Subject: Loading gantry for flatbed laser cutters

We are a small firm that equips job shops with laser cutting cells, each built to order. We need an overhead gantry that lays raw sheet on the cutter's table and takes the cut work off, so that one operator can run several cutters. We expect to sell about 40 a year. It sits in the middle of the market: price counts, but so does uptime over two shifts in cutting dust.

Sheets are 3050 x 1525 mm, sometimes 3000 x 1500, from 1 mm thick up to 900 kg each. Cut work weighs up to 750 kg. A truck sets packs of up to 3000 kg down from the front, with forks 50 mm thick, on a stand that you supply. Thin oiled sheets stick together, and a double must never reach the cutter.

The cutter's table slides out lengthwise from the left, so no upright may stand on that side. Its centre lies 4000 mm behind the pack's. Its slats run parallel to the sheet's short side at 52 mm pitch, with a gap on the centre line. They are 1540 mm long, with tops 880 mm above the floor and gaps free for 80 mm down. The rest of the table stays under 780 mm and needs the floor for 1.3 m either side of its centre. Cut work goes on a cart further back; you choose its place.

The table may stand empty for one minute between sheets. The whole machine, with everything extended, must fit in 9.5 m length, 4.2 m width and 3.5 m height. It may weigh 6 t, and no single lift at installation may exceed 1.5 t.

Sites have 400 V three-phase and air at 6 bar. If either fails, no load may come down. The emergency stop must meet EN ISO 13849, performance level d. Some customers will lengthen the line later.

## Design

**One trip, two tools**

The minute of empty table settles the layout. A single tool would have to carry the cut sheet away, go back to the pack and return. I put two lifts on one carriage instead: vacuum cups in front for raw sheet, a fork behind for cut work. The carriage arrives with a new sheet already hanging. The fork takes the cut one, the carriage moves on by the distance between the lifts, and the cups lay the new sheet while the fork stands over the cart.

That distance is 1880 mm. With the claws under the raw sheet swung open, 44 mm remain between them and the fork. The cart's centre therefore lies 1880 mm behind the table's. Opened there, the front half of the fork reaches back over the table's place, so it may open low only once the table has slid away. At 700 mm/s along the beam, 120 and 150 mm/s on the lifts and 220 mm/s on the fork, I add up about 30 s.

**Columns on one side only**

A portal over the line would be stiffer, but the table slides out on the left. So two 300 mm square columns stand on the right, 4420 mm apart and clear of the table's floor space. Each has a braced arm, and an outrigger along the floor that ends under the lifts. The cart has to straddle the rear one, which is 280 mm high.

Everything that moves weighs about 3.8 t with both sheets: 990 kg carriage, 265 kg cup frame, 900 kg fork and 1650 kg payload (own masses are estimates). The front arm is worst off with the carriage home and a raw sheet on the cups. It takes about 39 kN, 1.85 m from the column's centre, so 73 kN m.

- Column, 12 mm wall: 73 kN m / 1.24e6 mm³ = 59 MPa.
- Outrigger, 200 x 200 x 12, its foot 1685 mm from the column's face: 40 kN x 1.685 m / 5.1e5 mm³ = 130 MPa.
- Arm, 125 x 125 x 9, 355 mm beyond the brace: 14 kN m / 1.43e5 mm³ = 98 MPa.

All three are S355. Static strength is ample, but each trip loads and unloads the welds, and their fatigue life over two shifts is still to be calculated. Stiffness is the price of the open side. The outrigger's bending alone lets the beam down about 6 mm. Nuts under the feet level out the dead weight's share, not the payload's.

The beam is 200 x 250 x 16 tube, 6 m long. With both sheets at midspan it sees 37 kN / 2 x 1.64 m = 30 kN m, hence 35 MPa and about 3 mm of sag. Rails on top would put the carriage astride it. I mount two size 35 rails on its left face, which brings the hanging weight within 60 mm of the blocks. The saddle rests on milled shoulders, so that screw friction doesn't carry it. The hood's right shoulder slopes, because a square corner would strike the braces.

A 2.2 kW braked servo drives a 30-tooth, module 3 pinion through 20:1. It gives 7 N m x 20 x 0.95 / 45 mm = 2.96 kN; 3.8 t at 0.5 m/s² needs 1.9 kN. Slots in the motor plate set the backlash.

**Holding 900 kg by vacuum, and not trusting it**

There are 27 cups of 140 mm. At 0.6 bar of vacuum each holds 0.06 x π/4 x 134² = 846 N, together 22.8 kN against 8.8 kN of sheet. Three ejectors feed interleaved zones. With the largest zone lost, 17 cups still give 14.4 kN.

For thin oiled sheet, two magnetic fanners spread the pack's edge, and one corner cup rises 50 mm first to let air in. A probe beside the stand then measures the raised sheet, and the carriage stays until it has passed.

Four claws swing under the long edges before travel. From one throat to the opposite tip is 1475 mm, so even a 1500 mm sheet can't slide off. A quarter of 900 kg at the tip bends a claw's hook to about 120 MPa. That leaves a shock factor of three before S355 yields. It isn't enough: a 25 mm sheet falls some 21 mm, and with about 2 mm of give in arm and hook the factor is nearly six. Both must be made stronger, or the fall cushioned. Their links stand 3 degrees past dead centre, so load can't open them.

**A comb that opens both ways**

The fork must pass between slats and then leave the work behind. One comb reaching right across would have tines twice as long with twice the load each, and so sixteen times the tip sag. Its weight would also move far off the posts. Two opposed banks meet in the middle and open 800 mm each way, which keeps the fork balanced.

Each bank has 57 tines of 20 x 3 mm S355 tube at the slats' pitch. As the banks open, the sheet ends up on the tips: 7360 N / 114 = 65 N each, which bends 844 mm of tine by 10.3 mm, and its own weight adds 0.6 mm. Each tine passes through the inner wall of a hollow root bar, and an M16 bolt pulls it against the outer wall. The thread ends 20 mm before the point of greatest bending. Lowered, the tines pass 23 mm under the sheet.

The load also twists root bar and cross tube by 0.75 mrad between their runners, which is 0.7 mm at the tips, and bends the runners for another 0.6 mm. Bolted as they fall, the tines would tilt besides: 0.75 mm of play at the bolt, over 54 mm of root, is 12 mm at the tip. So they are levelled on a straight bar as they are bolted, to within 2 mm. All this adds up to 14.2 mm. Round holes with 11 mm of room would catch the tips, so the stripper has upright slots that allow 18 mm.

A 0.75 kW gearmotor per bank turns a cross shaft with two pinions, so both sides move together. It gives 147 N m / 60 mm = 2.45 kN, against about 1.1 kN of friction under half a sheet at 0.3.

**Lifts that stay up**

Screw jacks would hold by themselves, but air is on site and a cylinder with a spring-applied rod lock is simpler. The loader's 180 mm bore pulls 14.5 kN for 11.4 kN of load. The fork weighs 16.2 kN loaded; a 200 mm bore would pull only 17.7 kN, so it gets 250 mm and 28.3 kN. The locks hold 25 and 40 kN. Each tool is guided by two 60 mm chromed posts in greased bronze bushes behind wipers, and a floating joint keeps side load off the rod. The stroke is 470 mm, which takes the cups 9 mm below the stand's bars and so presses them on the last sheet.

**The stand**

Seven bars, 40 x 75 mm, carry the pack and leave 79 mm for the truck's forks. The bar with the widest share takes 5.6 kN, or 80 MPa. Inner rails below catch forks lowered too far. Bevelled stops locate the pack, and a short post under the gauge meets one that is set down too far right.

**Making and building it**

At 40 a year no casting pays for its pattern. Frames are sawn hollow section and laser-cut plate, welded, with seats milled afterwards where rails, blocks and posts need them. Rails, racks, cylinders, motors and cups are bought. The beam has drilled plates at both ends, and spare rack holes, for a longer line. The plates end 5 mm short of the rails' seats, so that rails can run on past them, and their holes lie below and beside the tube, where a spanner reaches. The rear stop and the switch dogs are screwed on, since welded ones would have to be cut off first. If 3.8 t meet that stop at 700 mm/s and come to rest in 25 mm, they push with 75 kN, 175 mm from the beam. The front two of its four M16 screws then take 45 kN each, about half of what they bear. What this push does to the columns' feet and floor anchors, 2.8 m below, has yet to be calculated.

Columns are anchored first, then the dressed beam is bolted and dowelled to the arms, then the carriage goes on. The tools are raised from below, and the posts' feet find their place before they are screwed down. Power, signals and air climb the first column and reach the carriage by an energy chain; coiled leads go on to the tools. Tines, cups and bushes can be replaced singly.

**Check against the brief**

- Sheet sizes: met, as the cups span 2797 x 1118 mm and the claws 1475 mm. 900 kg on the cups: met by calculation for grip. The loader's cylinder then works at 79% of its pull. Whether the other 3.1 kN cover friction and pressure loss is to be worked out, and its speed to be tested; if they don't, it needs a larger bore. Catching a dropped sheet: missed by calculation, and to be tested once claws and arms are changed.
- 750 kg on the fork: to be tested. By calculation the tips sink 14.2 of the 18 mm that the stripper's slots allow; the rest is for give in welds and rail blocks. Parts smaller than the 32 mm between tines can fall through.
- 3000 kg pack and 50 mm forks: met.
- No doubles: to be tested with oiled 1 mm steel sheet. Missed for stainless and aluminium, since fanners and probe are magnetic. A two-sided eddy-current sensor must join the probe for these metals. Its heads and their place in the jaws are still to be worked out, and up to what thickness it tells doubles is to be tested.
- Table and slats: met on paper. The 23 mm under the sheet, and the 10 mm between strippers and slat ends, must be checked with the arms loaded.
- One minute: about 30 s calculated, to be tested.
- Space: met, at 8.5 m long with the fork open, 3.67 m wide over the feet and 3.11 m high at the chain. The control cabinet stands apart and isn't counted, here or in the mass.
- Mass: about 5 t estimated, largest lift about 1 t; to be weighed.
- Power or air failure: the locks hold both lifts, and a receiver keeps the vacuum up. While the claws are open, though, a sheet hangs on vacuum alone. Their valves are therefore sprung to shut them. A power failure does so at once, and a pressure switch in the cabinet does so when the air fails, both with the receiver's air. Close over the pack or the slats the hooks find no room, and there vacuum alone still holds the sheet. Without air, a leak of 5 Nl/min ends that in 18 minutes, so there the need is missed until a hold that works this low is added. The rest is to be tested once the claws can catch a dropped sheet.
- Performance level d: missed. The stop has two channels, but each lift has a single lock behind a single valve. That reaches level c at most, so each lift needs a second hold, and both must be monitored. Its kind, force and place are still to be worked out, and the proof to be calculated.
- Longer line: met in part. A second beam can be screwed on at the rear without any cutting. Between the last rail seat and its first, though, 280 mm of rail would lie bare, so the extension must bring a pad for that gap. Rails and switches leave the joint no room for screws on the left and above; its strength is to be calculated with the longer line's columns.
- Two shifts in cutting dust: rail blocks are sealed and the posts wiped, but the racks lie open. The fork's have their teeth upward and must get covers. Life to be tested.
- Price: not costed.

The model that follows still lacks the eddy-current sensor, the lifts' second holds, the low hold for the sheet, the change to claws and arms, and the rack covers; all must be in it before release.

design.py (build123d, millimetres) builds the pieces and their assembly, and ends with product, the parts list, where each made piece names the folder of its shop programs. Its other words: bodies: what moves as one, the first standing still; joins: how the copies of a body hold; joints: a tree, each at 0 in the pose drawn; stops: copies that meet at the end of a range; loops: pins that close a linkage; couples: gears, screws, belts and cables; springs: their two ends; cables: drawn only; order: each copy with the way it comes from, and how far; show: about six seconds of the product at work; stands: false if it is held, hung or bolted down; mounted: what a wall, door or bench holds; carries: the load of its use; yearly: how many are made in a year; spec: the ratings, loads, sizes and flows of such a product; drives: what moves each axis; tools: tool points with their payload; unit: two parts of one bought reducer or screw. Part 1 of 5:

FILE: design.py
"""Overhead load and unload gantry for a flatbed laser cutter, for sheets of 3050 x 1525.

x runs across the beam, y along it, z up. The loader's cylinder stands on x = y = 0.
"""

from math import acos, atan2, cos, degrees, hypot, pi, radians, sin, tan

from build123d import *


# ---------------------------------------------------------------- sizes
# A tube is (width, height, wall), a plate (length, width, thickness).

CORNER = 1.5  # outside corner radius of hollow sections, in walls
CLEAR = {3: 3.4, 5: 5.5, 6: 6.6, 8: 9, 10: 11, 12: 13.5, 16: 17.5, 20: 22, 24: 26}  # clearance holes
CABLE_HOLE, TRUNK_HOLE, GLAND = 50, 60, 20
SKIM = 2  # how deep a seat is milled into a welded plate
HOLD_DOWN = 8.5  # holes for the screws that hold a plate while its seats are milled


def corners(u, v):
    """Four spots at plus and minus u and v."""
    return [(a * u, b * v) for a in (-1, 1) for b in (-1, 1)]


# Strokes
TRAVEL, OVERRUN = 4000, 60  # between the end stations, and on from each to its buffer
STROKE = 470  # the cups reach 9 below the stand's bars, so that their springs press them on the last sheet
FORK_DROP = 430
SLIDE = 800  # each bank of tines; it draws the tips 26 behind the stripper's face
PEEL_STROKE, STEM_STROKE, CLAW_STROKE, GAUGE_STROKE, TOUCH_STROKE = 50, 15, 80, 100, 80

# Columns
COLUMN = (300, 300, 12)
COLUMN_X, COLUMN_YS, COLUMN_TOP = 1855, (1380, 5800), 2880
COLUMN_FACE = COLUMN_X - COLUMN[0] / 2
COLUMN_CAP = (290, 290, 10)
DIAPHRAGM = (COLUMN[0] - 2 * COLUMN[2] - 0.4, COLUMN[1] - 2 * COLUMN[2] - 0.4, 12)  # it backs the outrigger's top wall
WINDOW, WINDOW_CORNER, WINDOW_ZS = 55, 6, (180, 2790)
SOLE, FOOT, FOOT_Z = (420, 540, 25), (400, 520, 25), 55
FOOT_TOP = FOOT_Z + FOOT[2]
FOOT_STUDS, STUD_LENGTH = corners(60, 215), 120
SOLE_ANCHORS, OUTRIGGER_ANCHORS = corners(170, 230), corners(75, 150)  # for M20 floor anchors
GUSSET, GUSSET_X, GUSSET_LAND = (100, 230, 12), 122, 15
OUTRIGGER, OUTRIGGER_END = (200, 200, 12), -100
OUTRIGGER_CAP = (190, 190, 6)
OUTRIGGER_SOLE, OUTRIGGER_FOOT = (220, 370, 25), (200, 350, 25)
OUTRIGGER_FOOT_X, OUTRIGGER_STUDS = 20, [(0, -140), (0, 140)]
BASE_BOX, BASE_BOX_X, BASE_BOX_Z = (300, 120, 900), 1745, 880
BASE_BOX_SCREWS = [(x, z) for x in (25, 115) for z in (-18, 918)]
BASE_BOX_OUTLET, BASE_BOX_SOCKETS = (70, 120), (-110, -60, -10, 70)
COLUMN_EARTH, FLOOR_EARTH, FORK_EARTH = (1900, 780), (-200, 250), (-170, -30)

# Beam
BEAM, BEAM_LENGTH, BEAM_X, BEAM_Z = (200, 250, 16), 6000, 85, 2825
BEAM_LEFT, BEAM_RIGHT = BEAM_X - BEAM[0] / 2, BEAM_X + BEAM[0] / 2
END_PLATE, END_PLATE_AT = (255, 295, 20), (17.5, -22.5)  # from the beam's middle; it keeps clear of the rails on the left and of the switches above
END_SCREWS = [(x, -148) for x in (-75, -10, 55)] + [(123, z) for z in (-148, -65, 15, 95)]  # for M16, outside the tube
SEAT, ARM_FLANGE = (320, 200, 25), (320, 240, 20)
SEAT_SCREWS = [(y, z) for y in (-100, 100) for z in (-75, -25, 25, 75)]
SEAT_DOWELS, DOWEL = [(-138, 0), (138, 0)], (16, 40)
RAIL_PAD, PAD_RIB, RAIL_PAD_Y = (1920, 230, 15), 5, 60
RAIL_PAD_YS, RAIL_PAD_HOLDS = [RAIL_PAD_Y + k * RAIL_PAD[0] for k in range(3)], range(60, RAIL_PAD[0], 360)
PAD_X = BEAM_LEFT - RAIL_PAD[2]

# Arms and braces
ARM, ARM_Z = (125, 125, 9), 2782.5
ARM_X = BEAM_RIGHT + SEAT[2] + ARM_FLANGE[2]
ARM_TOP, ARM_UNDER = ARM_Z + ARM[1] / 2, ARM_Z - ARM[1] / 2
ARM_OUTLET, ARM_OUTLET_X = (110, 70), 1626
ARM_STUB, ARM_CAP = 40, (118, 118, 6)
BRACE_REACH, BRACE_ANGLE = 1350, 38
KNEE_REACH, KNEE_ANGLE = 200, 45
DUCT_SHEET = 3
ARM_DUCT, ARM_DUCT_X = (92, 60, 830), 750  # width, height, length
ARM_DUCT_LINE = [(-ARM_DUCT[0] / 2, 0), (-ARM_DUCT[0] / 2, ARM_DUCT[1]), (ARM_DUCT[0] / 2, ARM_DUCT[1]), (ARM_DUCT[0] / 2, 0)]

# Profile rails, size 35 and 25
GUIDE_35 = dict(width=34, height=29, seat=17, screw=8, sink=14, block=(70, 112, 55), skirt=7.5, holes=corners(25, 25), depth=12)
GUIDE_25 = dict(width=23, height=22, seat=13, screw=6, sink=11, block=(48, 84, 40), skirt=5.5, holes=corners(17.5, 17.5), depth=10)
RAIL_LENGTH, RAIL_ZS = len(RAIL_PAD_YS) * RAIL_PAD[0], (BEAM_Z - 95, BEAM_Z + 95)
RAIL_SCREWS = range(80, RAIL_LENGTH, 160)  # every second hole of the rail
BLOCK_YS, BLOCK_SEAT, BLOCK_SEAT_RUN = (370, 1510), 80, 70  # a seat's width, and how far it runs past its block's middle
BLOCK_SEAT_ZS = [z + (GUIDE_35["block"][0] - BLOCK_SEAT) / 2 for z in RAIL_ZS]  # the saddle hangs on the blocks by the seats' shoulders, not by friction

# Rack and pinion
MODULE, PINION_TEETH, RACK_TEETH, REDUCTION = 3, 30, 452, 20
RACK_WIDTH, RACK_BACK, RACK_SEAT, RACK_HOLE_LINE = 29, 26, 20, 15
PINION_Y, PINION_Z = 940, 2811
PINION_R, TOOTH_PITCH = MODULE * PINION_TEETH / 2, pi * MODULE
RACK_Y, RACK_Z = PINION_Y - 12 * TOOTH_PITCH, PINION_Z + PINION_R
PAD_RACK_HOLES = range(120, RAIL_PAD[0], 240)  # those beyond the rack's ends serve when the cell is lengthened
RACK_SCREWS = [start + y - RACK_Y for start in RAIL_PAD_YS for y in PAD_RACK_HOLES if 0 < start + y - RACK_Y < RACK_TEETH * TOOTH_PITCH]
PAD_RIB_ZS = (RACK_Z + RACK_BACK, RAIL_ZS[1] - GUIDE_35["width"] / 2)  # the rack's back and the upper rail bear on this rib
SERVO_FLANGE, SERVO_PILOT, SERVO_CIRCLE = 130, 110, 145
SERVO_HOLES = corners(*[SERVO_CIRCLE / 2 * cos(pi / 4)] * 2)
REDUCER_LENGTH, SERVO_LENGTH, SERVO_LIP = 155, 200, 12
PINION_SCREW_Z = -44
COLLAR_SCREW, SERVO_SOCKETS = (20, 137), ((165, 95), (216, 75))  # the sockets: along and out
MOTOR_PLATE, MOTOR_PLATE_SCREWS, MOTOR_PLATE_SLOT = (250, 210, 15), corners(100, 78), 20

# End stops of the travel
STOP_BRACKET, STOP_REACH, STOP_CAP, STOP_Z = (50, 150, 10), 215, (42, 142, 6), BEAM_Z
STOP_FLANGE, STOP_SCREWS, STOP_SPACER = (170, 230, 20), corners(60, 85), (100, 100, 55)  # the rear stop is screwed on, and comes off when the line is lengthened
BUFFER, BUFFER_REACH = (100, 40), 155
DOG, SWITCH_GAP = (25, 210, 20), 4
DOG_SCREWS, DOG_SEAT = (35, 175), 11  # their heads are sunk, clear of the switches
SLOW_ZONE, LIMIT = 130, 10  # a slow-down switch trips so far before each end station, a limit switch so far behind it
SWITCH_PLATE, SWITCH_Y, SWITCH_XS = (170, 120, 8), 565, range(BEAM_X - 60, BEAM_X + 61, 40)
DOG_YS = [SWITCH_Y + y for y in (-LIMIT - DOG[1], SLOW_ZONE - DOG[1], TRAVEL - SLOW_ZONE, TRAVEL + LIMIT)]
BEAM_TOP = BEAM_Z + BEAM[1] / 2

# Energy chain and its tray
TRAY, TRAY_X, TRAY_Y, TRAY_SHEET = (300, 60, 2275), 500, 1450, 3
TRAY_YS, TRAY_SCREW_YS = (TRAY_Y, TRAY_Y + TRAY[2]), (450, 1600)
TRAY_LINE = [(-TRAY[0] / 2, TRAY[1]), (-TRAY[0] / 2, TRAY_SHEET / 2), (TRAY[0] / 2, TRAY_SHEET / 2), (TRAY[0] / 2, TRAY[1])]
BRACKET, TRAY_BRACKET_YS, TRAY_SCREW_XS = (50, 50, 6), [start + y for start in TRAY_YS for y in TRAY_SCREW_YS], (495, 630)
TRAY_BRACKET_LENGTH = TRAY_X + TRAY[0] / 2 - BEAM_RIGHT
LINK, CHAIN_X, CHAIN_BEND, CHAIN_RISE = (110, 45, 91), 420, 100, 28  # width, height, pitch
CHAIN_ARM_Y, CHAIN_ARM_Z, CHAIN_ARM_END = 500, 3030, 485
CHAIN_END_Y, CHAIN_SCREW_XS = 3500, (-35, 35)
CHAIN_GUIDE, CHAIN_PLAY = (4, TRAY[2], 40), 0.3  # two strips in the far tray keep the bend in line
CHAIN_BEND_Y, CHAIN_BAND = CHAIN_END_Y + 300, 30

# Carriage
LIFT_GAP, DECK = 1880, 1795
CARRIAGE_WIDTH, PLATE_FRONT, PLATE_BACK, PLATE_THICK = 1240, -120, 300, 20
BASE_TOP, PLATE_HOLDS = DECK - PLATE_THICK, [(x, y) for x in (-372, 372) for y in (-60, 120)]
CROSS_TUBE, CROSS_CAP = (125, 100, 6), (119, 94, 6)
SIDE_TUBE, SIDE_TUBE_X = (75, 100, 6), 575
RIB, RIB_XS = (40, 60), (-600, -372, -195, 195, 372, 600)
CARRIAGE_FLOOR = (1200, LIFT_GAP - 2 * PLATE_BACK, 6)
FLOOR_TOP, FLOOR_OUTLETS = BASE_TOP + CARRIAGE_FLOOR[2], [(-440, -380), (-350, -380), (-340, 360), (-340, 460)]  # two for each lift
SADDLE_THICK, SADDLE_PLATE, SADDLE_ZS, SADDLE_WINDOW, SADDLE_LUG = 20, 25, (2690, 2965), 140, (90, 3070)  # it is 20 thick at its seats
SADDLE_HOLDS, SEAT_CORNER = [(y, 10) for y in (-720, -400, 400, 720)], 10
SADDLE_X = PAD_X - GUIDE_35["block"][2] - SADDLE_THICK
MAST, MAST_FRONT, MAST_CAP = (200, 150, 9), 150, (192, 142, 6)
MAST_X, MAST_LEFT = SADDLE_X - MAST[0] / 2, SADDLE_X - MAST[0]
MAST_YS = (MAST_FRONT + MAST[1] / 2, LIFT_GAP - MAST_FRONT - MAST[1] / 2)
MAST_DUCT, MAST_DUCT_Y, MAST_DUCT_Z = (72, 32, 880), 204, 2090
MAST_DUCT_LINE = [(0, -MAST_DUCT[0] / 2), (-MAST_DUCT[1], -MAST_DUCT[0] / 2), (-MAST_DUCT[1], MAST_DUCT[0] / 2), (0, MAST_DUCT[0] / 2)]
STOP_YS = (MAST_FRONT - OVERRUN - BUFFER[1] - STOP_BRACKET[0] / 2, LIFT_GAP - MAST_FRONT + TRAVEL + OVERRUN + BUFFER[1] + STOP_SPACER[2] + STOP_BRACKET[0] / 2)
HOOD_SHEET, HOOD_Y, HOOD_TOP, HOOD_SIDE, HOOD_SHOULDER = 2, 170, 2588, 588, 240
HOOD_SEAM, SEAM_GAP, BULKHEAD_THICK = 590, 2, 6
BULKHEAD_HOLE_XS, BULKHEAD_HOLE_Z = (0, 205), 1855  # behind the loader's cylinder and beside the fork's
HOOD_SPANS = ((HOOD_Y, HOOD_SEAM), (HOOD_SEAM + SEAM_GAP, LIFT_GAP - HOOD_Y))
HOOD_BAR, HOOD_BAR_X, HOOD_BAR_Z = (40, 8), 270, 1840
HOOD_SCREW_YS = (230, 540, 650, 1150, 1650)
HOOD_KNEE = HOOD_SHOULDER + HOOD_SHEET / 2 * (1 - tan(pi / 8))
HOOD_LINE = [(SADDLE_X + SEAM_GAP, HOOD_TOP + HOOD_SHEET / 2), (HOOD_SIDE + HOOD_SHEET / 2 - HOOD_KNEE, HOOD_TOP + HOOD_SHEET / 2),
             (HOOD_SIDE + HOOD_SHEET / 2, HOOD_TOP + HOOD_SHEET / 2 - HOOD_KNEE), (HOOD_SIDE + HOOD_SHEET / 2, DECK + SEAM_GAP)]
SIDE_COVER, SIDE_COVER_Z = (1380, 880, HOOD_SHEET), DECK + SEAM_GAP
SIDE_COVER_SCREWS = [(y, z) for y in (-672, 672) for z in (140, 490, 840)]
COVER_NOTCH, COVER_NOTCH_Y = (300, 100), 400

# What the hood hides, placed from the middle of the carriage's floor
RECEIVER, RECEIVER_RISE, RECEIVER_AT, RECEIVER_SCREWS = 276, 165, (385, 0), corners(150, 180)
VALVES_AT, VALVES_SCREWS = (-60, 0), [(0, -150), (0, 150)]
IO_AT, IO_SCREWS, IO_ROWS = (130, 380), [(0, -110), (0, 110)], range(-84, 85, 28)
BOARD, BOARD_AT, BOARD_HOLES, BOARD_HOLE, BOARD_RISE = (100, 80, 1.6), (130, 130), corners(45, 35), 3.2, 12
BOARD_INLETS, BOARD_OUTPUTS = (6, -29.5), range(30, -31, -12)
FLOOR_SCREWS = [(a + x, b + y) for (a, b), spots in ((RECEIVER_AT, RECEIVER_SCREWS), (VALVES_AT, VALVES_SCREWS), (IO_AT, IO_SCREWS)) for x, y in spots]
BOARD_POSTS = [(BOARD_AT[0] + x, BOARD_AT[1] + y) for x, y in BOARD_HOLES]

# Lifts
POST, POST_X = 60, 500
HOUSING, HOUSING_ZS, HOUSING_BORE = 120, (1660, 2030), 70
HOUSING_FLANGE, FLANGE_SEAT, HOUSING_SCREWS = (180, 17), 184, corners(54, 54)
HOUSING_PLAY, LEAD_IN = 0.1, 1
BUSH, BUSH_LENGTH, BUSH_PRESS, BUSH_PLAY, WIPER_WIDTH = 75, 65, 0.09, 0.2, 7  # the press takes 0.08 of the play
BUSH_SEAT = BUSH_LENGTH + WIPER_WIDTH + LEAD_IN
NIPPLE_Z = (HOUSING_ZS[1] - HOUSING_ZS[0]) / 2  # it fills the room between the bushes with grease
POST_CAP = (130, 12)
TOOL_TOP = 1530  # top of either tool frame when it is up
POST_PAD, PAD_SCREWS, PAD_HOLE = (180, 140, 20), corners(68, 50), 44
POST_BOSS, BOSS_PLAY, POST_TAP = (85, 60), 0.06, 40
POST_Z = TOOL_TOP + 2 * POST_PAD[2]
POST_LENGTH = HOUSING_ZS[1] + STROKE - POST_Z
LOADER_CYLINDER = dict(bore=180, rod=40, end=204, rods=corners(81, 81), flange=(296, 204), screws=corners(128, 70))
FORK_CYLINDER = dict(bore=250, rod=50, end=270, rods=corners(106, 106), flange=(356, 240), screws=corners(158, 70))  # the loaded fork takes under 60% of its pull
LIFT_CYLINDERS, ROD_THREAD = (LOADER_CYLINDER, FORK_CYLINDER), 36  # rod end M36 x 2
FLANGE_THICK, CYLINDER_PILOT = 27, 80
BARREL_ZS, HEAD_THICK, PISTON_THICK = (245, 755), 50, 28  # above the deck
PISTON_Z, FORK_HOVER = BARREL_ZS[1] - 5 - PISTON_THICK / 2, 100  # the fork's banks open no higher than this, under the loader
REED_ZS = [(PISTON_Z - STROKE, PISTON_Z), (PISTON_Z - STROKE, PISTON_Z, PISTON_Z - FORK_DROP + FORK_HOVER)]
REED_RODS, REED_REACH = (3, 0), 18.4  # the tie rod that carries them; their heads lie on the barrel
PORT, PORT_ZS, LIFT_HOSE, MAIN_HOSE = 26, (226, 780), 16, 20  # the ports are G3/4
LOCK_VALVE_SCREWS = [(-42, 48), (42, 48)]
FLOAT_HEIGHT, ROD_END_Z = 115, 1620

# Cup frame
SPINE, SPINE_LENGTH, SPINE_CAP = (150, 150, 6), 2560, (144, 144, 4)
SPINE_Z = TOOL_TOP - SPINE[1] / 2
SPINE_HOLES = [(-615, -33), (660, -33), (1140, -33)]
CUP_ARM, CUP_ARM_Z, CUP_ARM_CAP = (50, 50, 3.2), 1427, (47, 47, 3)
CUP_ARM_TOP, CUP_ARM_UNDER = CUP_ARM_Z + CUP_ARM[1] / 2, CUP_ARM_Z - CUP_ARM[1] / 2
CUP_XS, CUP_YS, CUP_ARM_END = (-1235, -686, -147, 253, 735, 1222), (163, 489), 630
SPUR_REACH, SPUR_END = 200, 240
SPURS = [(CUP_XS[1], 410), (CUP_XS[5], CUP_YS[0]), (CUP_XS[4], 410)]  # the last starts from a claw's stub
CUP, LIP_Z, CUP_HEIGHT, CUP_TAP = 140, 1305, 55, 20
STEM, STEM_BORE, STEM_LENGTH, STEM_THREADS, FINE_PITCH = 16, 8, 210, (22, 50), 1.5
STEM_Z = LIP_Z + CUP_HEIGHT - 17
GUIDE, GUIDE_HOLE, GUIDE_NECK, GUIDE_COLLAR, STEM_PLAY = 24, 24.5, 21, (32, 4), 0.2
GUIDE_THREAD, GUIDE_TOP = (44, 68), 108  # above the collar
SPRING, SPRING_WIRE, SPRING_FREE, SPRING_COILS = 26, 2, 48, 5
SPRING_Z = LIP_Z + CUP_HEIGHT
SPRING_LENGTH = CUP_ARM_UNDER - GUIDE_COLLAR[1] - SPRING_Z
GUIDE_BOTTOM = SPRING_Z + STEM_STROKE - CUP_ARM_UNDER
ELBOW_Z, ELBOW_RISE, ELBOW_REACH = 1535, 36, 26
PEEL_PAD, PEEL_HOLE, PEEL_SCREWS = (100, 64, 8), 32, [(-40, 0), (40, 0)]
PEEL_Z, PEEL_ELBOW_Z = CUP_ARM_TOP + PEEL_PAD[2], 1577
MANIFOLD, MANIFOLD_SCREWS = (40, 90, 25), [(0, -25), (0, 25)]
EJECTOR_XS, EJECTOR_SCREWS = (-295, 342, 980), [(0, -45), (0, 45)]
TOOL_BOX, TOOL_BOX_X, TOOL_BOX_SCREWS = (300, 120, 85), -980, [(-162, 0), (162, 0)]
VALVE_TRAY, VALVE_TRAY_X = (250, 540, 6), 53
TOOL_VALVES_Y, TOOL_VALVES_SCREWS = 175, [(-95, 0), (95, 0)]
GLAND_PLATE, GLAND_PLATE_Z = (300, 60, 6), 1440
GLAND_PLATE_AT = (CUP_XS[2] - (CUP_ARM[0] + GLAND_PLATE[0]) / 2, LIFT_GAP / 2 + FLOOR_OUTLETS[0][1])
TOUCH_PAD, TOUCH_Y, TOUCH_SCREWS = (60, 40, 12), -495, [(-20, 0), (20, 0)]
TOUCH_BODY, TOUCH_ROD, TOUCH_LEAD = (26, 36, 90), (10, 360), 45  # the rod's tip hangs so far under the cups' lips
TOUCH_X = CUP_XS[4] + 1.5 * CUP_ARM[0] + TOUCH_PAD[2]

# Claws; y points away from the spine. Shut, a claw's links stand past dead centre, so that no load on the hook can open it.
CLAW_STUB, CLAW_STUB_YS = (50, 50, 5), (SPINE[0] / 2, 690)
CLAW_Y, CLAW_Z, CLAW_THICK = 725, 1420, 15
CLAW_OUTLINE = [(-10, 20), (-21, 10), (-21, -12), (-8, -24), (50, -45), (68, -65), (60, -148), (-35, -148), (-35, -156),
                (60, -178), (92, -178), (103, -60), (86, 6), (76, 16)]  # from one throat to the opposite tip is 1475, less than the narrowest sheet
CLAW_LEVER, CLAW_LINK, LINK_BAR, LINK_X, PAST_CENTRE = 70, 57, (24, 6), 8, 3  # the last in degrees
SLIDER_Y, SLIDER_Z = CLAW_LEVER + CLAW_LINK * sin(radians(PAST_CENTRE)), CLAW_LINK * cos(radians(PAST_CENTRE))
CHEEK_OUTLINE, CHEEK_THICK = [(-88, -12), (-32, -12), (-16, -28), (97, -28), (97, 115), (60, 115), (50, 80), (-26, 80), (-40, 26), (-88, 26)], 6
CLAW_PIN, PIN_PLAY, PIN_HEAD, PIN_GROOVE, PIN_TIP, SLOT_PLAY = 12, 0.1, (18, 4), (9, 1.15), 4, 0.3
PIN_GRIP, LINK_PIN = CUP_ARM[0] + 2 * CHEEK_THICK + 0.3, (CLAW_PIN + 0.015, 2 * (LINK_X + LINK_BAR[1]))  # an m6 dowel; it is pressed into both links, and turns in the claw
CLAW_HUB, HUB_PRESS = (22, CUP_ARM[0] - 0.6), 0.05
CLAW_CYLINDER_YS, CLAW_CYLINDER_SCREWS = (495, 660), [(-13, 485), (13, 670)]
SLIDER_OPEN = hypot(SLIDER_Y - CLAW_STROKE, SLIDER_Z)
CLAW_SWING = degrees(atan2(SLIDER_Z, SLIDER_Y - CLAW_STROKE) - acos((CLAW_LEVER ** 2 + SLIDER_OPEN ** 2 - CLAW_LINK ** 2) / (2 * CLAW_LEVER * SLIDER_OPEN)))

# Fork. Two like banks of tines meet under its posts and open to either side, so that it hangs level.
# The sizes are the front bank's, with y measured from the posts; the rear bank is the same, turned about them.
FORK_TOP = TOOL_TOP - FORK_DROP
FORK_FRONT, FORK_WIDTH = -910, 2470
FORK_CROSS, FORK_CROSS_CAP = (100, 125, 4.5), (95, 120, 4)
FORK_TUBE, FORK_PATCH, PATCH_XS = (100, 100, 4.5), (90, 90, 3), (300, 980)
ROOT_BAR, ROOT_CAP, COMB_LENGTH = (60, 120, 4), (56, 116, 3), 2970
ROOT_Z = FORK_TOP - FORK_CROSS[1] - ROOT_BAR[1] / 2
TINE, TINE_WALL, TINE_LENGTH, TINE_Z, TINE_CHAMFER = 20, 3, 900, 887, 1
TINE_BOLT, TINE_TAP, TINE_HOLE = 16, 32, 20.2  # a tine passes the root bar's inner wall, and its bolt pulls it against the outer one
TINE_XS = [52 * k for k in range(-28, 29)]
STRIPPER, STRIPPER_CAP, STRIPPER_Y, STRIPPER_Z = (40, 100, 4), (36, 96, 3), -800, 900
STRIPPER_SLOT, TINE_SAG_ROOM = (34, 41), 18  # the tines never leave these slots, and a loaded tip may sag so far in them

# The fork's frame
FRAME_Z = FORK_TOP + POST_PAD[2] + SKIM  # the lift beams' underside
LIFT_BEAM, LIFT_BEAM_LENGTH, LIFT_BEAM_Y = (100, 100, 6), 1780, 135
LIFT_PAD, LIFT_PAD_SEAT, LIFT_PAD_HOLDS = (POST_PAD[0], 300, 25), 150, corners(60, 130)
FORK_TIE_X, FORK_TIE_LENGTH, FRAME_CAP = PATCH_XS[0], 1580, (95, 95, 3)
GIRDER, GIRDER_X = (1600, 150, 25), 868
GIRDER_WEB = GIRDER[2] - 2 * SKIM  # what is left between its two seats
GIRDER_UNDER, STRIPPER_TOP = FRAME_Z - GIRDER[1], STRIPPER_Z + STRIPPER[1] / 2
GIRDER_HOLDS, FORK_BOX_Y = [(y, -135) for y in (-720, -400, 0, 400, 720)], -530

# Guides, stops and switches of a bank; each of its two runners lies on the +x side of a girder
RUNNER_YS, FORK_RAIL_Y, FORK_RAIL_Z = (FORK_FRONT + FORK_CROSS[0], 660), -800, 1040
RUNNER_Z = FORK_TOP - FORK_TUBE[1] / 2
FORK_PAD, FORK_PAD_RIB, FORK_PAD_Z = (1440, 100, 12), 3, 1055
FORK_RAIL_SCREWS = range(60, FORK_PAD[0], 120)  # every second hole of the rail
FORK_BLOCK_YS, GIRDER_SHOULDER = (-730, -230), FORK_RAIL_Z - GUIDE_25["block"][0] / 2 - FRAME_Z
FORK_PAD_X = GIRDER_WEB / 2 + GUIDE_25["block"][2]  # from the girder's middle, as are the next
RUNNER_X = FORK_PAD_X + FORK_PAD[2] + FORK_TUBE[0] / 2
BUMPER, BUMPER_XS, BUMPER_Z = (25, 30), (-702, 702), 930
END_STOP, STOP_BLOCK, STOP_BLOCK_SCREWS, STOP_BLOCK_TAP = (137, 126, 8), (45, 26, 55), (-26, -44), 17
STOP_BLOCK_Y = RUNNER_YS[1] - SLIDE - BUMPER[1]
ACCESS, ACCESS_SPOTS = 11, [(v - FORK_BLOCK_YS[1], FORK_RAIL_Z + u) for u, v in GUIDE_25["holes"]]  # through runner and pad, to the screws of the other bank's inner block
FORK_DOG, FORK_SWITCH_PLATE, FORK_SWITCH_YS, EARLY = (25, 90, 12), (150, 110, 8), (-520, -460), 4  # the bank stops so early, short of its bumpers
FORK_DOG_YS = (FORK_SWITCH_YS[1] + EARLY - FORK_DOG[1], FORK_SWITCH_YS[0] + SLIDE - EARLY)  # either dog slows the bank at the first switch it meets, and stops it at the second

# Rack drive of a bank
FORK_PINION_TEETH, FORK_RACK_TEETH, FORK_RACK_SCREWS = 40, 94, range(70, 880, 250)
FORK_PINION_R, FORK_PINION_X, FORK_PINION_HUB = MODULE * FORK_PINION_TEETH / 2, FORK_PAD_X - RACK_WIDTH, (50, 25)
SHAFT, SHAFT_XS, SHAFT_Y = 25, (-910, 950), -720
BEARING_PAD, BEARING_X, BEARING_SCREWS, BEARING_RISE, BEARING_FOOT = (50, 150, 12), -8, [(0, -52.5), (0, 52.5)], 36.5, 15
SHAFT_Z = FRAME_Z + BEARING_PAD[2] + BEARING_RISE
FORK_RACK_Y, FORK_RACK_Z = SHAFT_Y + (FORK_RACK_TEETH - 4) * TOOTH_PITCH, SHAFT_Z - FORK_PINION_R  # its tail, and its pitch line
FORK_RIB_ZS = (FORK_RAIL_Z + GUIDE_25["width"] / 2, FORK_RACK_Z - RACK_BACK)  # rail and rack bear on the pad's rib
KEY, KEYWAY_DEPTH = (8, 7, 40), 4  # DIN 6885
KEY_XS = [side * GIRDER_X + FORK_PINION_X + (RACK_WIDTH + FORK_PINION_HUB[1]) / 2 for side in (-1, 1)] + [0]
HUB_SCREW_X, RING_SCREW_X = 40, 20
GEAR_SEAT, GEAR_RISE, GEAR_FOOT, GEAR_SCREWS = (2 * FORK_TIE_X - FORK_TUBE[0], 136, 12), 75, 12, corners(88, 48)

# Stand
STAND_TUBE, STAND_CAP, STAND_LENGTH, STAND_YS, STAND_TOP = (75, 75, 4.5), (70, 70, 3), 3080, (-775, 725), 765
TOP_RAIL, STAND_HALF = (*STAND_TUBE[:2], 6), STAND_TUBE[0] / 2
LEG_X, MID_LEG_X, STAND_FOOT, STAND_ANCHORS = STAND_LENGTH / 2 - STAND_HALF, -40, (200, 130, 12), [(-72, 0), (72, 0)]
TOP_RAIL_Z, MID_RAIL_Z, LOW_RAIL_Z, LOW_TIE_Z = STAND_TOP - STAND_HALF, 392, 108, STAND_FOOT[2] + STAND_HALF
SIGN_HOLES = [(x, z) for x in (340, 500, 585) for z in (-22, 22)]
SPARE_HOLES = [(1080 + 35 * k, 18 - 18 * k) for k in range(3)]
TOP_TIE_XS, LOW_TIE_XS = (-LEG_X, 120, 965, LEG_X), (-LEG_X, 0, LEG_X)
TIE_LENGTH, END_TIE, STAND_GUSSET = STAND_YS[1] - STAND_YS[0] - STAND_TUBE[0], (75, 150, 4.5), (65, 10, 8)  # the gusset's leg, land and thickness
INNER_RAIL_YS = (-470, -470, -650)
BAR, BAR_CAP, BAR_LENGTH, BAR_XS = (40, 75, 3.2), (37, 72, 3), 1514, (-1360, -820, -205, 137, 800, 1218, 1515)
BAR_Y = STAND_YS[0]
BAR_TAB, TAB_HOLE, TAB_YS = (70, 36, 4), 37, (STAND_YS[0] + 18, STAND_YS[1] - 4)
TAB_SIDES = (1, 1, 1, 1, 1, 1, -1)
STACK_STOP, STACK_STOP_Z, STOP_BEVEL = (45, 360, 20), 640, (25, 50)
SIDE_STOP_YS, BACK_STOP_XS = (-540, -40, 460), (-610, 560)
STAND_BACK = STAND_YS[1] + STAND_HALF
FANNER, FANNER_XS, FANNER_SCREWS = (215, 75, 140), (418, 1098), [(-65, 88), (65, 88)]
FANNER_SEAT, FANNER_SEAT_LENGTH, FANNER_SEAT_Y = (150, 75, 9), 190, 795

# Thickness gauge
GAUGE_X, GAUGE_Y, GAUGE_Z, GAUGE_POST_X = 1728, 315, 1265, 1790
GAUGE_TABLE, GAUGE_TABLE_X, GAUGE_TABLE_SCREWS = (160, 84, 10), 1808, [(-70, 16), (62, -16)]
GAUGE_BODY, GAUGE_POST_Z = (160, 48, 112), 560
GAUGE_BACK, GAUGE_JAW, JAW_ZS = (100, 275, 10), (112, 80, 10), (1265, 1335)
GAUGE_HEAD_X, GAUGE_HEAD_SCREWS = GAUGE_X - 16, [(-12, 38), (12, 38)]
GUARD, GUARD_ZS, GUARD_LID, GUARD_SCREW_ZS = (110, 100, 5), (1345, 1540), (107, 97, 3), (1420, 1500)
PROBE, PROBE_X, LID_HOLE = 18, 1610, 20
STUB_POST_X, STUB_POST_TOP, POST_HEAD = 1600, 1120, 55


# ---------------------------------------------------------------- features

WAY = {"X": (1, 0, 0), "Y": (0, 1, 0), "Z": (0, 0, 1)}
ORIGIN = [(0, 0)]


def across(axis, level=0):
    """The sketch plane square to an axis. Its coordinates are (y, z), (x, z) or (x, y)."""
    return {"X": Plane.YZ.offset(level), "Y": Plane.XZ.offset(-level), "Z": Plane.XY.offset(level)}[axis]


def tube(size, length, axis, start=0):
    """A length of hollow section along an axis."""
    width, height, wall = size
    with BuildSketch(across(axis, start)) as section:
        RectangleRounded(width, height, CORNER * wall)
        RectangleRounded(width - 2 * wall, height - 2 * wall, (CORNER - 1) * wall, mode=Mode.SUBTRACT)
    extrude(section.sketch, length, dir=WAY[axis])


def plate(size, axis="Z", corner=0, at=(0, 0), start=0, mode=Mode.ADD):
    """A rectangle, extruded by its thickness along an axis."""
    with BuildSketch(across(axis, start)) as outline:
        with Locations(at):
            RectangleRounded(*size[:2], corner) if corner else Rectangle(*size[:2])
    extrude(outline.sketch, size[2], dir=WAY[axis], mode=mode)


def prism(points, axis, start, end, mode=Mode.ADD):
    """A polygon, extruded along an axis."""
    with BuildSketch(across(axis, start)) as outline:
        with BuildLine():
            Polyline(*points, close=True)
        make_face()
    extrude(outline.sketch, end - start, dir=WAY[axis], mode=mode)


def block(xs, ys, zs, mode=Mode.ADD):
    plate((xs[1] - xs[0], ys[1] - ys[0], zs[1] - zs[0]), at=(sum(xs) / 2, sum(ys) / 2), start=zs[0], mode=mode)


def rounds(axis, spots, d, start, end, mode=Mode.ADD):
    """A pattern of cylinders along an axis."""
    with BuildSketch(across(axis, start)) as circles:
        with Locations(*spots):
            Circle(d / 2)
    extrude(circles.sketch, end - start, dir=WAY[axis], mode=mode)


def holes(axis, spots, d, start, end):
    rounds(axis, spots, d, start, end, Mode.SUBTRACT)


def hexagon(axis, spots, flats, start, end, mode=Mode.ADD):
    with BuildSketch(across(axis, start)) as outline:
        with Locations(*spots):
            RegularPolygon(flats / 2, 6, major_radius=False)
    extrude(outline.sketch, end - start, dir=WAY[axis], mode=mode)


def turned(profile):
    """A half section of (radius, z) points, revolved about z."""
    with BuildSketch(Plane.XZ) as section:
        with BuildLine():
            Polyline(*profile, close=True)
        make_face()
    revolve(section.sketch, Axis.Z)


def folded(line, sheet, radius, length, axis, start=0):
    """Sheet bent along the corners of its middle line, with this inside radius."""
    with BuildSketch(across(axis, start)) as section:
        with BuildLine():
            FilletPolyline(*line, radius=radius + sheet / 2)
        trace(line_width=sheet)
    extrude(section.sketch, length, dir=WAY[axis])


def strut(reach, angle):
    """A tube under the arm, mitred to the arm and to the column."""
    length = reach / cos(radians(angle))
    tube(ARM, length, "X")
    half = ARM[1] / 2
    split(bisect_by=Plane((0, 0, -half), z_dir=(sin(radians(angle)), 0, -cos(radians(angle)))))
    split(bisect_by=Plane((length, 0, -half), z_dir=(-cos(radians(angle)), 0, -sin(radians(angle)))))


# ---------------------------------------------------------------- columns and arms


def make_sole_plate():
    with BuildPart() as sole:
        plate(SOLE, corner=8)
        holes("Z", FOOT_STUDS, 24, 0, SOLE[2])
        holes("Z", SOLE_ANCHORS, CLEAR[20], 0, SOLE[2])
    return sole.part


def make_column_foot():
    with BuildPart() as foot:
        plate(FOOT, corner=8)
        holes("Z", FOOT_STUDS, CLEAR[24], 0, FOOT[2])
    return foot.part


def make_column():
    half, wall = COLUMN[0] / 2, COLUMN[2]
    box_x, box_z = BASE_BOX_X - COLUMN_X, BASE_BOX_Z - FOOT_TOP
    with BuildPart() as column:
        tube(COLUMN, COLUMN_TOP - FOOT_TOP, "Z")
        for z in WINDOW_ZS:
            plate((WINDOW, WINDOW, wall), "Y", WINDOW_CORNER, (0, z - FOOT_TOP), -half, Mode.SUBTRACT)
        holes("X", [(0, ARM_Z - FOOT_TOP)], TRUNK_HOLE, -half, wall - half)
        holes("Y", [(box_x + BASE_BOX_OUTLET[0], box_z + BASE_BOX_OUTLET[1])], TRUNK_HOLE, half - wall, half)
        holes("Y", [(box_x + x, box_z + z) for x, z in BASE_BOX_SCREWS], 8, half - wall, half)
        holes("Y", [(COLUMN_EARTH[0] - COLUMN_X, COLUMN_EARTH[1] - FOOT_TOP)], 6, half - wall, half)
    return column.part


def make_column_cap():
    with BuildPart() as cap:
        plate(COLUMN_CAP, corner=13)
    return cap.part


def make_column_diaphragm():
    with BuildPart() as diaphragm:
        plate(DIAPHRAGM, corner=7)
    return diaphragm.part


def make_foot_gusset():
    run, rise, thick = GUSSET
    with BuildPart() as gusset:
        prism([(0, 0), (run, 0), (run, GUSSET_LAND), (GUSSET_LAND, rise), (0, rise)], "X", -thick / 2, thick / 2)
    return gusset.part


def make_outrigger():
    with BuildPart() as outrigger:
        tube(OUTRIGGER, COLUMN_FACE - OUTRIGGER_END, "X")
    return outrigger.part


def make_outrigger_cap():
    with BuildPart() as cap:
        plate(OUTRIGGER_CAP, corner=9)
    return cap.part


def make_outrigger_foot():
    with BuildPart() as foot:
        plate(OUTRIGGER_FOOT, corner=8)
        holes("Z", OUTRIGGER_STUDS, CLEAR[24], 0, OUTRIGGER_FOOT[2])
    return foot.part


def make_outrigger_sole():
    with BuildPart() as sole:
        plate(OUTRIGGER_SOLE, corner=8)
        holes("Z", OUTRIGGER_STUDS, 24, 0, OUTRIGGER_SOLE[2])
        holes("Z", OUTRIGGER_ANCHORS, CLEAR[20], 0, OUTRIGGER_SOLE[2])
    return sole.part


def make_arm():
    with BuildPart() as arm:
        tube(ARM, COLUMN_FACE - ARM_X, "X")
        with BuildSketch():
            with Locations((ARM_OUTLET_X - ARM_X, 0)):
                SlotOverall(*ARM_OUTLET)
        extrude(amount=ARM[1], mode=Mode.SUBTRACT)
    return arm.part


def make_arm_stub():
    with BuildPart() as stub:
        tube(ARM, ARM_STUB, "X")
    return stub.part


def make_arm_cap():
    with BuildPart() as cap:
        plate(ARM_CAP, corner=10)
    return cap.part


def make_brace():
    with BuildPart() as brace:
        strut(BRACE_REACH, BRACE_ANGLE)
    return brace.part


def make_knee():
    with BuildPart() as knee:
        strut(KNEE_REACH, KNEE_ANGLE)
    return knee.part


def make_arm_flange():
    with BuildPart() as flange:
        plate(ARM_FLANGE, "X", 8)
        holes("X", SEAT_SCREWS, CLEAR[20], 0, ARM_FLANGE[2])
        holes("X", SEAT_DOWELS, DOWEL[0], 0, ARM_FLANGE[2])
    return flange.part


def make_arm_duct():
    with BuildPart() as duct:
        folded(ARM_DUCT_LINE, DUCT_SHEET, DUCT_SHEET, ARM_DUCT[2], "X")
    return duct.part


# ---------------------------------------------------------------- beam


def make_beam():
    with BuildPart() as beam:
        tube(BEAM, BEAM_LENGTH, "Y")
        holes("Z", [(x - BEAM_X, start + y) for x, start in zip(SWITCH_XS, DOG_YS) for y in DOG_SCREWS], 8, BEAM[1] / 2 - BEAM[2], BEAM[1] / 2)
        holes("X", [(STOP_YS[1] + y, STOP_Z - BEAM_Z + z) for y, z in STOP_SCREWS], 16, -BEAM[0] / 2, BEAM[2] - BEAM[0] / 2)
    return beam.part


def make_end_plate():
    with BuildPart() as end:
        plate(END_PLATE, "Y", 8, END_PLATE_AT)
        holes("Y", END_SCREWS, CLEAR[16], 0, END_PLATE[2])
    return end.part


def make_beam_seat():
    with BuildPart() as seat:
        plate(SEAT, "X", 8)
        holes("X", SEAT_SCREWS, 20, 0, SEAT[2])
        holes("X", SEAT_DOWELS, DOWEL[0], 0, SEAT[2])
    return seat.part


def make_rail_pad():
    """Its seat lies on x = 0; the rib is all that the mill leaves of the bar's face."""
    length, _, thick = RAIL_PAD
    with BuildPart() as pad:
        plate(RAIL_PAD, "X", at=(length / 2, 0))
        block((-PAD_RIB, 0), (0, length), [z - BEAM_Z for z in PAD_RIB_ZS])
        holes("X", [(y, z - BEAM_Z) for z in RAIL_ZS for y in RAIL_SCREWS if y < length], 8, 0, thick)
        holes("X", [(y, RACK_Z + RACK_HOLE_LINE - BEAM_Z) for y in PAD_RACK_HOLES], 8, 0, thick)
        holes("X", [(y, sum(PAD_RIB_ZS) / 2 - BEAM_Z) for y in RAIL_PAD_HOLDS], HOLD_DOWN, -PAD_RIB, thick)
    return pad.part


def make_stop_bracket():
    with BuildPart() as bracket:
        tube(STOP_BRACKET, STOP_REACH, "X", -STOP_REACH)
        holes("Y", [(-BUFFER_REACH, 0)], 12, 0, STOP_BRACKET[0])
    return bracket.part


def make_stop_cap():
    with BuildPart() as cap:
        plate(STOP_CAP, "X", 11)
    return cap.part


def make_stop_flange():
    with BuildPart() as flange:
        plate(STOP_FLANGE, "X", 8)
        holes("X", STOP_SCREWS, CLEAR[16], 0, STOP_FLANGE[2])
    return flange.part


def make_stop_spacer():
    """It brings the rear buffer forward, so that screws find room on both sides of the bracket."""
    with BuildPart() as spacer:
        plate(STOP_SPACER, "Y")
        holes("Y", ORIGIN, 12, STOP_SPACER[2] - 25, STOP_SPACER[2])
    return spacer.part


def make_switch_dog():
    with BuildPart() as dog:
        plate(DOG, at=(0, DOG[1] / 2))
        holes("Z", [(0, y) for y in DOG_SCREWS], CLEAR[8], 0, DOG[2])
        holes("Z", [(0, y) for y in DOG_SCREWS], 14, DOG_SEAT, DOG[2])
    return dog.part


def make_tray_bracket():
    with BuildPart() as bracket:
        tube(BRACKET, TRAY_BRACKET_LENGTH, "X")
        holes("Z", [(x - BEAM_RIGHT, 0) for x in TRAY_SCREW_XS], 6, 0, BRACKET[1])
    return bracket.part


def make_chain_tray():
    with BuildPart() as tray:
        folded(TRAY_LINE, TRAY_SHEET, TRAY_SHEET, TRAY[2], "Y")
        holes("Z", [(x - TRAY_X, y) for x in TRAY_SCREW_XS for y in TRAY_SCREW_YS], CLEAR[6], 0, TRAY_SHEET)
        holes("Z", [(CHAIN_X + x - TRAY_X, CHAIN_END_Y - TRAY_Y) for x in CHAIN_SCREW_XS], CLEAR[6], 0, TRAY_SHEET)
    return tray.part


def make_chain_guide():
    with BuildPart() as strip:
        plate(CHAIN_GUIDE, at=(0, CHAIN_GUIDE[1] / 2))
    return strip.part


# ---------------------------------------------------------------- carriage


def make_cross_tube():
    with BuildPart() as cross:
        tube(CROSS_TUBE, CARRIAGE_WIDTH, "X", -CARRIAGE_WIDTH / 2)
    return cross.part


def make_cross_cap():
    with BuildPart() as cap:
        plate(CROSS_CAP, "X", 6)
    return cap.part


def make_side_tube():
    with BuildPart() as side:
        tube(SIDE_TUBE, CARRIAGE_FLOOR[1], "Y")
    return side.part


def cross_plate(cylinder):
    posts = [(-POST_X, 0), (POST_X, 0)]
    with BuildPart() as cross:
        plate((CARRIAGE_WIDTH, PLATE_BACK - PLATE_FRONT, PLATE_THICK), at=(0, (PLATE_BACK + PLATE_FRONT) / 2))
        holes("Z", posts, HOUSING + HOUSING_PLAY, 0, PLATE_THICK)
        holes("Z", posts, FLANGE_SEAT, PLATE_THICK - SKIM, PLATE_THICK)
        holes("Z", [(side * POST_X + x, y) for side in (-1, 1) for x, y in HOUSING_SCREWS], 10, 0, PLATE_THICK)
        holes("Z", ORIGIN, CYLINDER_PILOT + HOUSING_PLAY, 0, PLATE_THICK)
        holes("Z", cylinder["screws"], 16, 0, PLATE_THICK)
        holes("Z", PLATE_HOLDS, HOLD_DOWN, 0, PLATE_THICK)
    return cross.part


def make_cross_plate():
    return cross_plate(LOADER_CYLINDER)


def make_rear_cross_plate():
    return cross_plate(FORK_CYLINDER)


def make_rib():
    with BuildPart() as rib:
        plate((*RIB, PLATE_BACK - CROSS_TUBE[0] - PLATE_FRONT), "Y")
    return rib.part


def make_carriage_floor():
    thick = CARRIAGE_FLOOR[2]
    with BuildPart() as floor:
        plate(CARRIAGE_FLOOR)
        holes("Z", FLOOR_OUTLETS, GLAND, 0, thick)
        holes("Z", [*FLOOR_SCREWS, FLOOR_EARTH], 6, 0, thick)
        holes("Z", BOARD_POSTS, 3, 0, thick)
    return floor.part


def mast(y):
    half, wall = MAST[0] / 2, MAST[2]
    screws = [(LIFT_GAP / 2 + u - y, SIDE_COVER_Z - DECK + z) for u, z in SIDE_COVER_SCREWS]
    with BuildPart() as upright:
        tube(MAST, SADDLE_ZS[1] - DECK, "Z")
        holes("X", [(u, z) for u, z in screws if abs(u) < MAST[1] / 2], 6, -half, wall - half)
    return upright.part


def make_front_mast():
    return mast(MAST_YS[0])


def make_rear_mast():
    return mast(MAST_YS[1])


def make_mast_cap():
    with BuildPart() as cap:
        plate(MAST_CAP, corner=10)
    return cap.part


def make_mast_duct():
    with BuildPart() as duct:
        folded(MAST_DUCT_LINE, DUCT_SHEET, DUCT_SHEET, MAST_DUCT[2], "Z")
    return duct.part


def make_saddle():
    """Its origin lies on the pinion's axis."""
    low, high = (z - PINION_Z for z in SADDLE_ZS)
    front, back = MAST_FRONT - PINION_Y, LIFT_GAP - MAST_FRONT - PINION_Y
    lug, half, top = CHAIN_ARM_Y - PINION_Y, SADDLE_LUG[0] / 2, SADDLE_LUG[1] - PINION_Z
    block_holes = [(y + v - PINION_Y, z + u - PINION_Z) for z in RAIL_ZS for y in BLOCK_YS for u, v in GUIDE_35["holes"]]
    with BuildPart() as saddle:
        prism([(front, low), (back, low), (back, high), (lug + 2 * half, high), (lug + half, top), (lug - half, top), (lug - 2 * half, high), (front, high)], "X", 0, SADDLE_PLATE)
        with BuildSketch(across("X", SADDLE_THICK)):
            for start, end in ((front - SEAT_CORNER, BLOCK_YS[0] + BLOCK_SEAT_RUN - PINION_Y), (BLOCK_YS[1] - BLOCK_SEAT_RUN - PINION_Y, back + SEAT_CORNER)):
                with Locations(*[((start + end) / 2, z - PINION_Z) for z in BLOCK_SEAT_ZS]):
                    RectangleRounded(end - start, BLOCK_SEAT, SEAT_CORNER)
        extrude(amount=SADDLE_PLATE - SADDLE_THICK, mode=Mode.SUBTRACT)
        plate((SADDLE_WINDOW, SADDLE_WINDOW, SADDLE_PLATE), "X", 12, mode=Mode.SUBTRACT)
        holes("X", block_holes, CLEAR[8], 0, SADDLE_THICK)
        holes("X", MOTOR_PLATE_SCREWS, 12, 0, SADDLE_PLATE)
        holes("X", SADDLE_HOLDS, HOLD_DOWN, 0, SADDLE_PLATE)
    return saddle.part


def make_switch_plate():
    """It hangs under the chain arm, and holds four switches over the dogs on the beam."""
    with BuildPart() as holder:
        plate(SWITCH_PLATE, corner=6, at=(0, CHAIN_ARM_Y + (SWITCH_PLATE[1] - BRACKET[0]) / 2 - SWITCH_Y))
        holes("Z", [(x - BEAM_X, 0) for x in SWITCH_XS], 18, 0, SWITCH_PLATE[2])
    return holder.part


def make_chain_arm():
    start = SADDLE_X + SADDLE_PLATE
    with BuildPart() as arm:
        tube(BRACKET, CHAIN_ARM_END - start, "X")
        holes("Z", [(CHAIN_X + x - start, 0) for x in CHAIN_SCREW_XS], 6, 0, BRACKET[1])
    return arm.part


def bulkhead_plate(hole_x):
    side, top = HOOD_SIDE - SADDLE_X, HOOD_TOP - DECK
    with BuildPart() as bulkhead:
        with BuildSketch(across("Y")) as outline:
            Polygon((0, 0), (side, 0), (side, top - HOOD_SHOULDER), (side - HOOD_SHOULDER, top), (0, top), align=None)
            fillet([v for v in outline.vertices() if v.X > 1 and v.Y > 1], 3 * HOOD_SHEET)
        extrude(amount=-BULKHEAD_THICK)
        holes("Y", [(hole_x - SADDLE_X, BULKHEAD_HOLE_Z - DECK)], CABLE_HOLE, 0, BULKHEAD_THICK)
    return bulkhead.part


def make_bulkhead():
    return bulkhead_plate(BULKHEAD_HOLE_XS[0])


def make_rear_bulkhead():
    return bulkhead_plate(BULKHEAD_HOLE_XS[1])


def make_hood_bar():
    start = HOOD_Y + BULKHEAD_THICK
    with BuildPart() as bar:
        plate((*HOOD_BAR, LIFT_GAP - 2 * start), "Y", at=(0, -HOOD_BAR[1] / 2))
        holes("Z", [(0, y - start) for y in HOOD_SCREW_YS], 6, -HOOD_BAR[1], 0)
    return bar.part


def hood_panel(start, end):
    """Top, shoulder and side in one sheet. Its origin lies on the deck at its front edge."""
    screws = [y - start for y in HOOD_SCREW_YS if start < y < end]
    with BuildPart() as hood:
        folded([(x, z - DECK) for x, z in HOOD_LINE], HOOD_SHEET, HOOD_SHEET, end - start, "Y")
        holes("Z", [(HOOD_BAR_X, y) for y in screws], CLEAR[6], HOOD_TOP - DECK, HOOD_TOP - DECK + HOOD_SHEET)
        holes("X", [(y, HOOD_BAR_Z - DECK) for y in screws], CLEAR[6], HOOD_SIDE, HOOD_SIDE + HOOD_SHEET)
    return hood.part


def make_front_hood():
    return hood_panel(*HOOD_SPANS[0])


def make_rear_hood():
    return hood_panel(*HOOD_SPANS[1])


def make_side_cover():
    with BuildPart() as cover:
        plate(SIDE_COVER, "X", 5, (0, SIDE_COVER[1] / 2))
        for side in (-1, 1):
            plate((COVER_NOTCH[0], 2 * COVER_NOTCH[1], HOOD_SHEET), "X", 20, (side * COVER_NOTCH_Y, 0), mode=Mode.SUBTRACT)
        holes("X", SIDE_COVER_SCREWS, CLEAR[6], 0, HOOD_SHEET)
    return cover.part


def make_motor_plate():
    """Its slots set the pinion's backlash."""
    with BuildPart() as mount:
        with BuildSketch():
            RectangleRounded(*MOTOR_PLATE[:2], 10)
            Circle((SERVO_PILOT + HOUSING_PLAY) / 2, mode=Mode.SUBTRACT)
            with Locations(*MOTOR_PLATE_SCREWS):
                SlotOverall(MOTOR_PLATE_SLOT, CLEAR[12], rotation=90, mode=Mode.SUBTRACT)
        extrude(amount=MOTOR_PLATE[2])
        holes("Z", SERVO_HOLES, CLEAR[8], 0, MOTOR_PLATE[2])
    return mount.part


def make_valve_board():
    with BuildPart() as board:
        plate(BOARD)
        holes("Z", BOARD_HOLES, BOARD_HOLE, 0, BOARD[2])
    return board.part

# ---------------------------------------------------------------- lifts


def make_guide_housing():
    outside, seat, bore, length, c = HOUSING / 2, BUSH / 2, HOUSING_BORE / 2, HOUSING_ZS[1] - HOUSING_ZS[0], LEAD_IN
    end = [(bore, BUSH_SEAT), (seat, BUSH_SEAT), (seat, c), (seat + c, 0), (outside - c, 0), (outside, c)]
    with BuildPart() as housing:
        turned(end + [(r, length - z) for r, z in reversed(end)])
        holes("Y", [(0, NIPPLE_Z)], 6, 0, outside)
    return housing.part


def make_housing_flange():
    with BuildPart() as flange:
        with BuildSketch():
            Circle(HOUSING_FLANGE[0] / 2)
            Circle(HOUSING / 2 + 0.2, mode=Mode.SUBTRACT)
        extrude(amount=HOUSING_FLANGE[1])
        holes("Z", HOUSING_SCREWS, CLEAR[10], 0, HOUSING_FLANGE[1])
    return flange.part


def ring(outside, bore, length, c):
    """The half section of a ring with four chamfers."""
    a, b = bore / 2, outside / 2
    return [(a, c), (a + c, 0), (b - c, 0), (b, c), (b, length - c), (b - c, length), (a + c, length), (a, length - c)]


def make_guide_bush():
    with BuildPart() as bush:
        turned(ring(BUSH + BUSH_PRESS, POST + BUSH_PLAY, BUSH_LENGTH, LEAD_IN))
    return bush.part


def make_guide_post():
    with BuildPart() as post:
        rounds("Z", ORIGIN, POST, 0, POST_LENGTH)
        chamfer(post.edges().filter_by(GeomType.CIRCLE), LEAD_IN)
        holes("Z", ORIGIN, 20, 0, POST_TAP)
        holes("Z", ORIGIN, 20, POST_LENGTH - POST_TAP, POST_LENGTH)
    return post.part


def make_post_cap():
    with BuildPart() as cap:
        turned(ring(POST_CAP[0], CLEAR[20], POST_CAP[1], LEAD_IN))
    return cap.part


def make_post_boss():
    with BuildPart() as boss:
        turned(ring(POST_BOSS[0], POST + BOSS_PLAY, POST_BOSS[1], LEAD_IN))
    return boss.part


def make_post_foot():
    """The post's seat, the boss's bore and the underside are cut true to each other after welding."""
    length, width, seat = POST_PAD
    with BuildPart() as foot:
        plate((length, width, seat + SKIM), corner=6)
        holes("Z", ORIGIN, POST + BOSS_PLAY, seat, seat + SKIM)
        holes("Z", ORIGIN, CLEAR[20], 0, seat)
        holes("Z", PAD_SCREWS, CLEAR[12], 0, seat + SKIM)
    return foot.part


def make_post_pad():
    with BuildPart() as pad:
        plate(POST_PAD, corner=6)
        holes("Z", ORIGIN, PAD_HOLE, 0, POST_PAD[2])
        holes("Z", PAD_SCREWS, 12, 0, POST_PAD[2])
    return pad.part


# ---------------------------------------------------------------- cup frame


def make_spine():
    half, wall = SPINE[0] / 2, SPINE[2]
    fittings = [(a + x, y) for places, spots in ((CUP_XS, MANIFOLD_SCREWS), (EJECTOR_XS, EJECTOR_SCREWS), ([TOOL_BOX_X], TOOL_BOX_SCREWS)) for a in places for x, y in spots]
    with BuildPart() as spine:
        tube(SPINE, SPINE_LENGTH, "X", -SPINE_LENGTH / 2)
        holes("Y", SPINE_HOLES, CABLE_HOLE, -half, wall - half)
        holes("Z", fittings, 6, half - wall, half)
    return spine.part


def make_spine_cap():
    with BuildPart() as cap:
        plate(SPINE_CAP, "X", 6)
    return cap.part


def cup_arm(outer_hole):
    """An arm from the spine's side; its origin lies on the spine's middle plane."""
    with BuildPart() as arm:
        tube(CUP_ARM, CUP_ARM_END - SPINE[0] / 2, "Y", SPINE[0] / 2)
        for y, d in zip(CUP_YS, (GUIDE_HOLE, outer_hole)):
            holes("Z", [(0, y)], d, -CUP_ARM[1], CUP_ARM[1])
    return arm.part


def make_cup_arm():
    return cup_arm(GUIDE_HOLE)


def make_claw_stub():
    """It lies alongside a cup arm from the spine on, and the two carry a dropped sheet together."""
    start, end = CLAW_STUB_YS
    with BuildPart() as stub:
        tube(CLAW_STUB, end - start, "Y", start)
        holes("Z", CLAW_CYLINDER_SCREWS, 5, 0, CUP_ARM[1])
    return stub.part


def make_peel_arm():
    return cup_arm(PEEL_HOLE)


def cup_spur(start):
    with BuildPart() as spur:
        tube(CUP_ARM, SPUR_END - start, "X", start)
        holes("Z", [(SPUR_REACH, 0)], GUIDE_HOLE, -CUP_ARM[1], CUP_ARM[1])
    return spur.part


def make_cup_spur():
    return cup_spur(CUP_ARM[0] / 2)


def make_short_spur():
    return cup_spur(CUP_ARM[0] / 2 + CLAW_STUB[0])


def make_gland_plate():
    with BuildPart() as holder:
        plate(GLAND_PLATE)
        holes("Z", [(x - GLAND_PLATE_AT[0], 0) for x, _ in FLOOR_OUTLETS[:2]], GLAND, 0, GLAND_PLATE[2])
    return holder.part


def make_sensor_pad():
    with BuildPart() as pad:
        plate(TOUCH_PAD, "X", 4)
        holes("X", TOUCH_SCREWS, 5, 0, TOUCH_PAD[2])
    return pad.part


def make_cup_arm_cap():
    with BuildPart() as cap:
        plate(CUP_ARM_CAP, corner=3)
    return cap.part


def make_valve_tray():
    with BuildPart() as tray:
        plate(VALVE_TRAY, corner=10)
        holes("Z", [(x, TOOL_VALVES_Y + y) for x, y in TOOL_VALVES_SCREWS], 6, 0, VALVE_TRAY[2])
    return tray.part


def make_peel_pad():
    with BuildPart() as pad:
        plate(PEEL_PAD, corner=5)
        holes("Z", ORIGIN, PEEL_HOLE, 0, PEEL_PAD[2])
        holes("Z", PEEL_SCREWS, 6, 0, PEEL_PAD[2])
    return pad.part
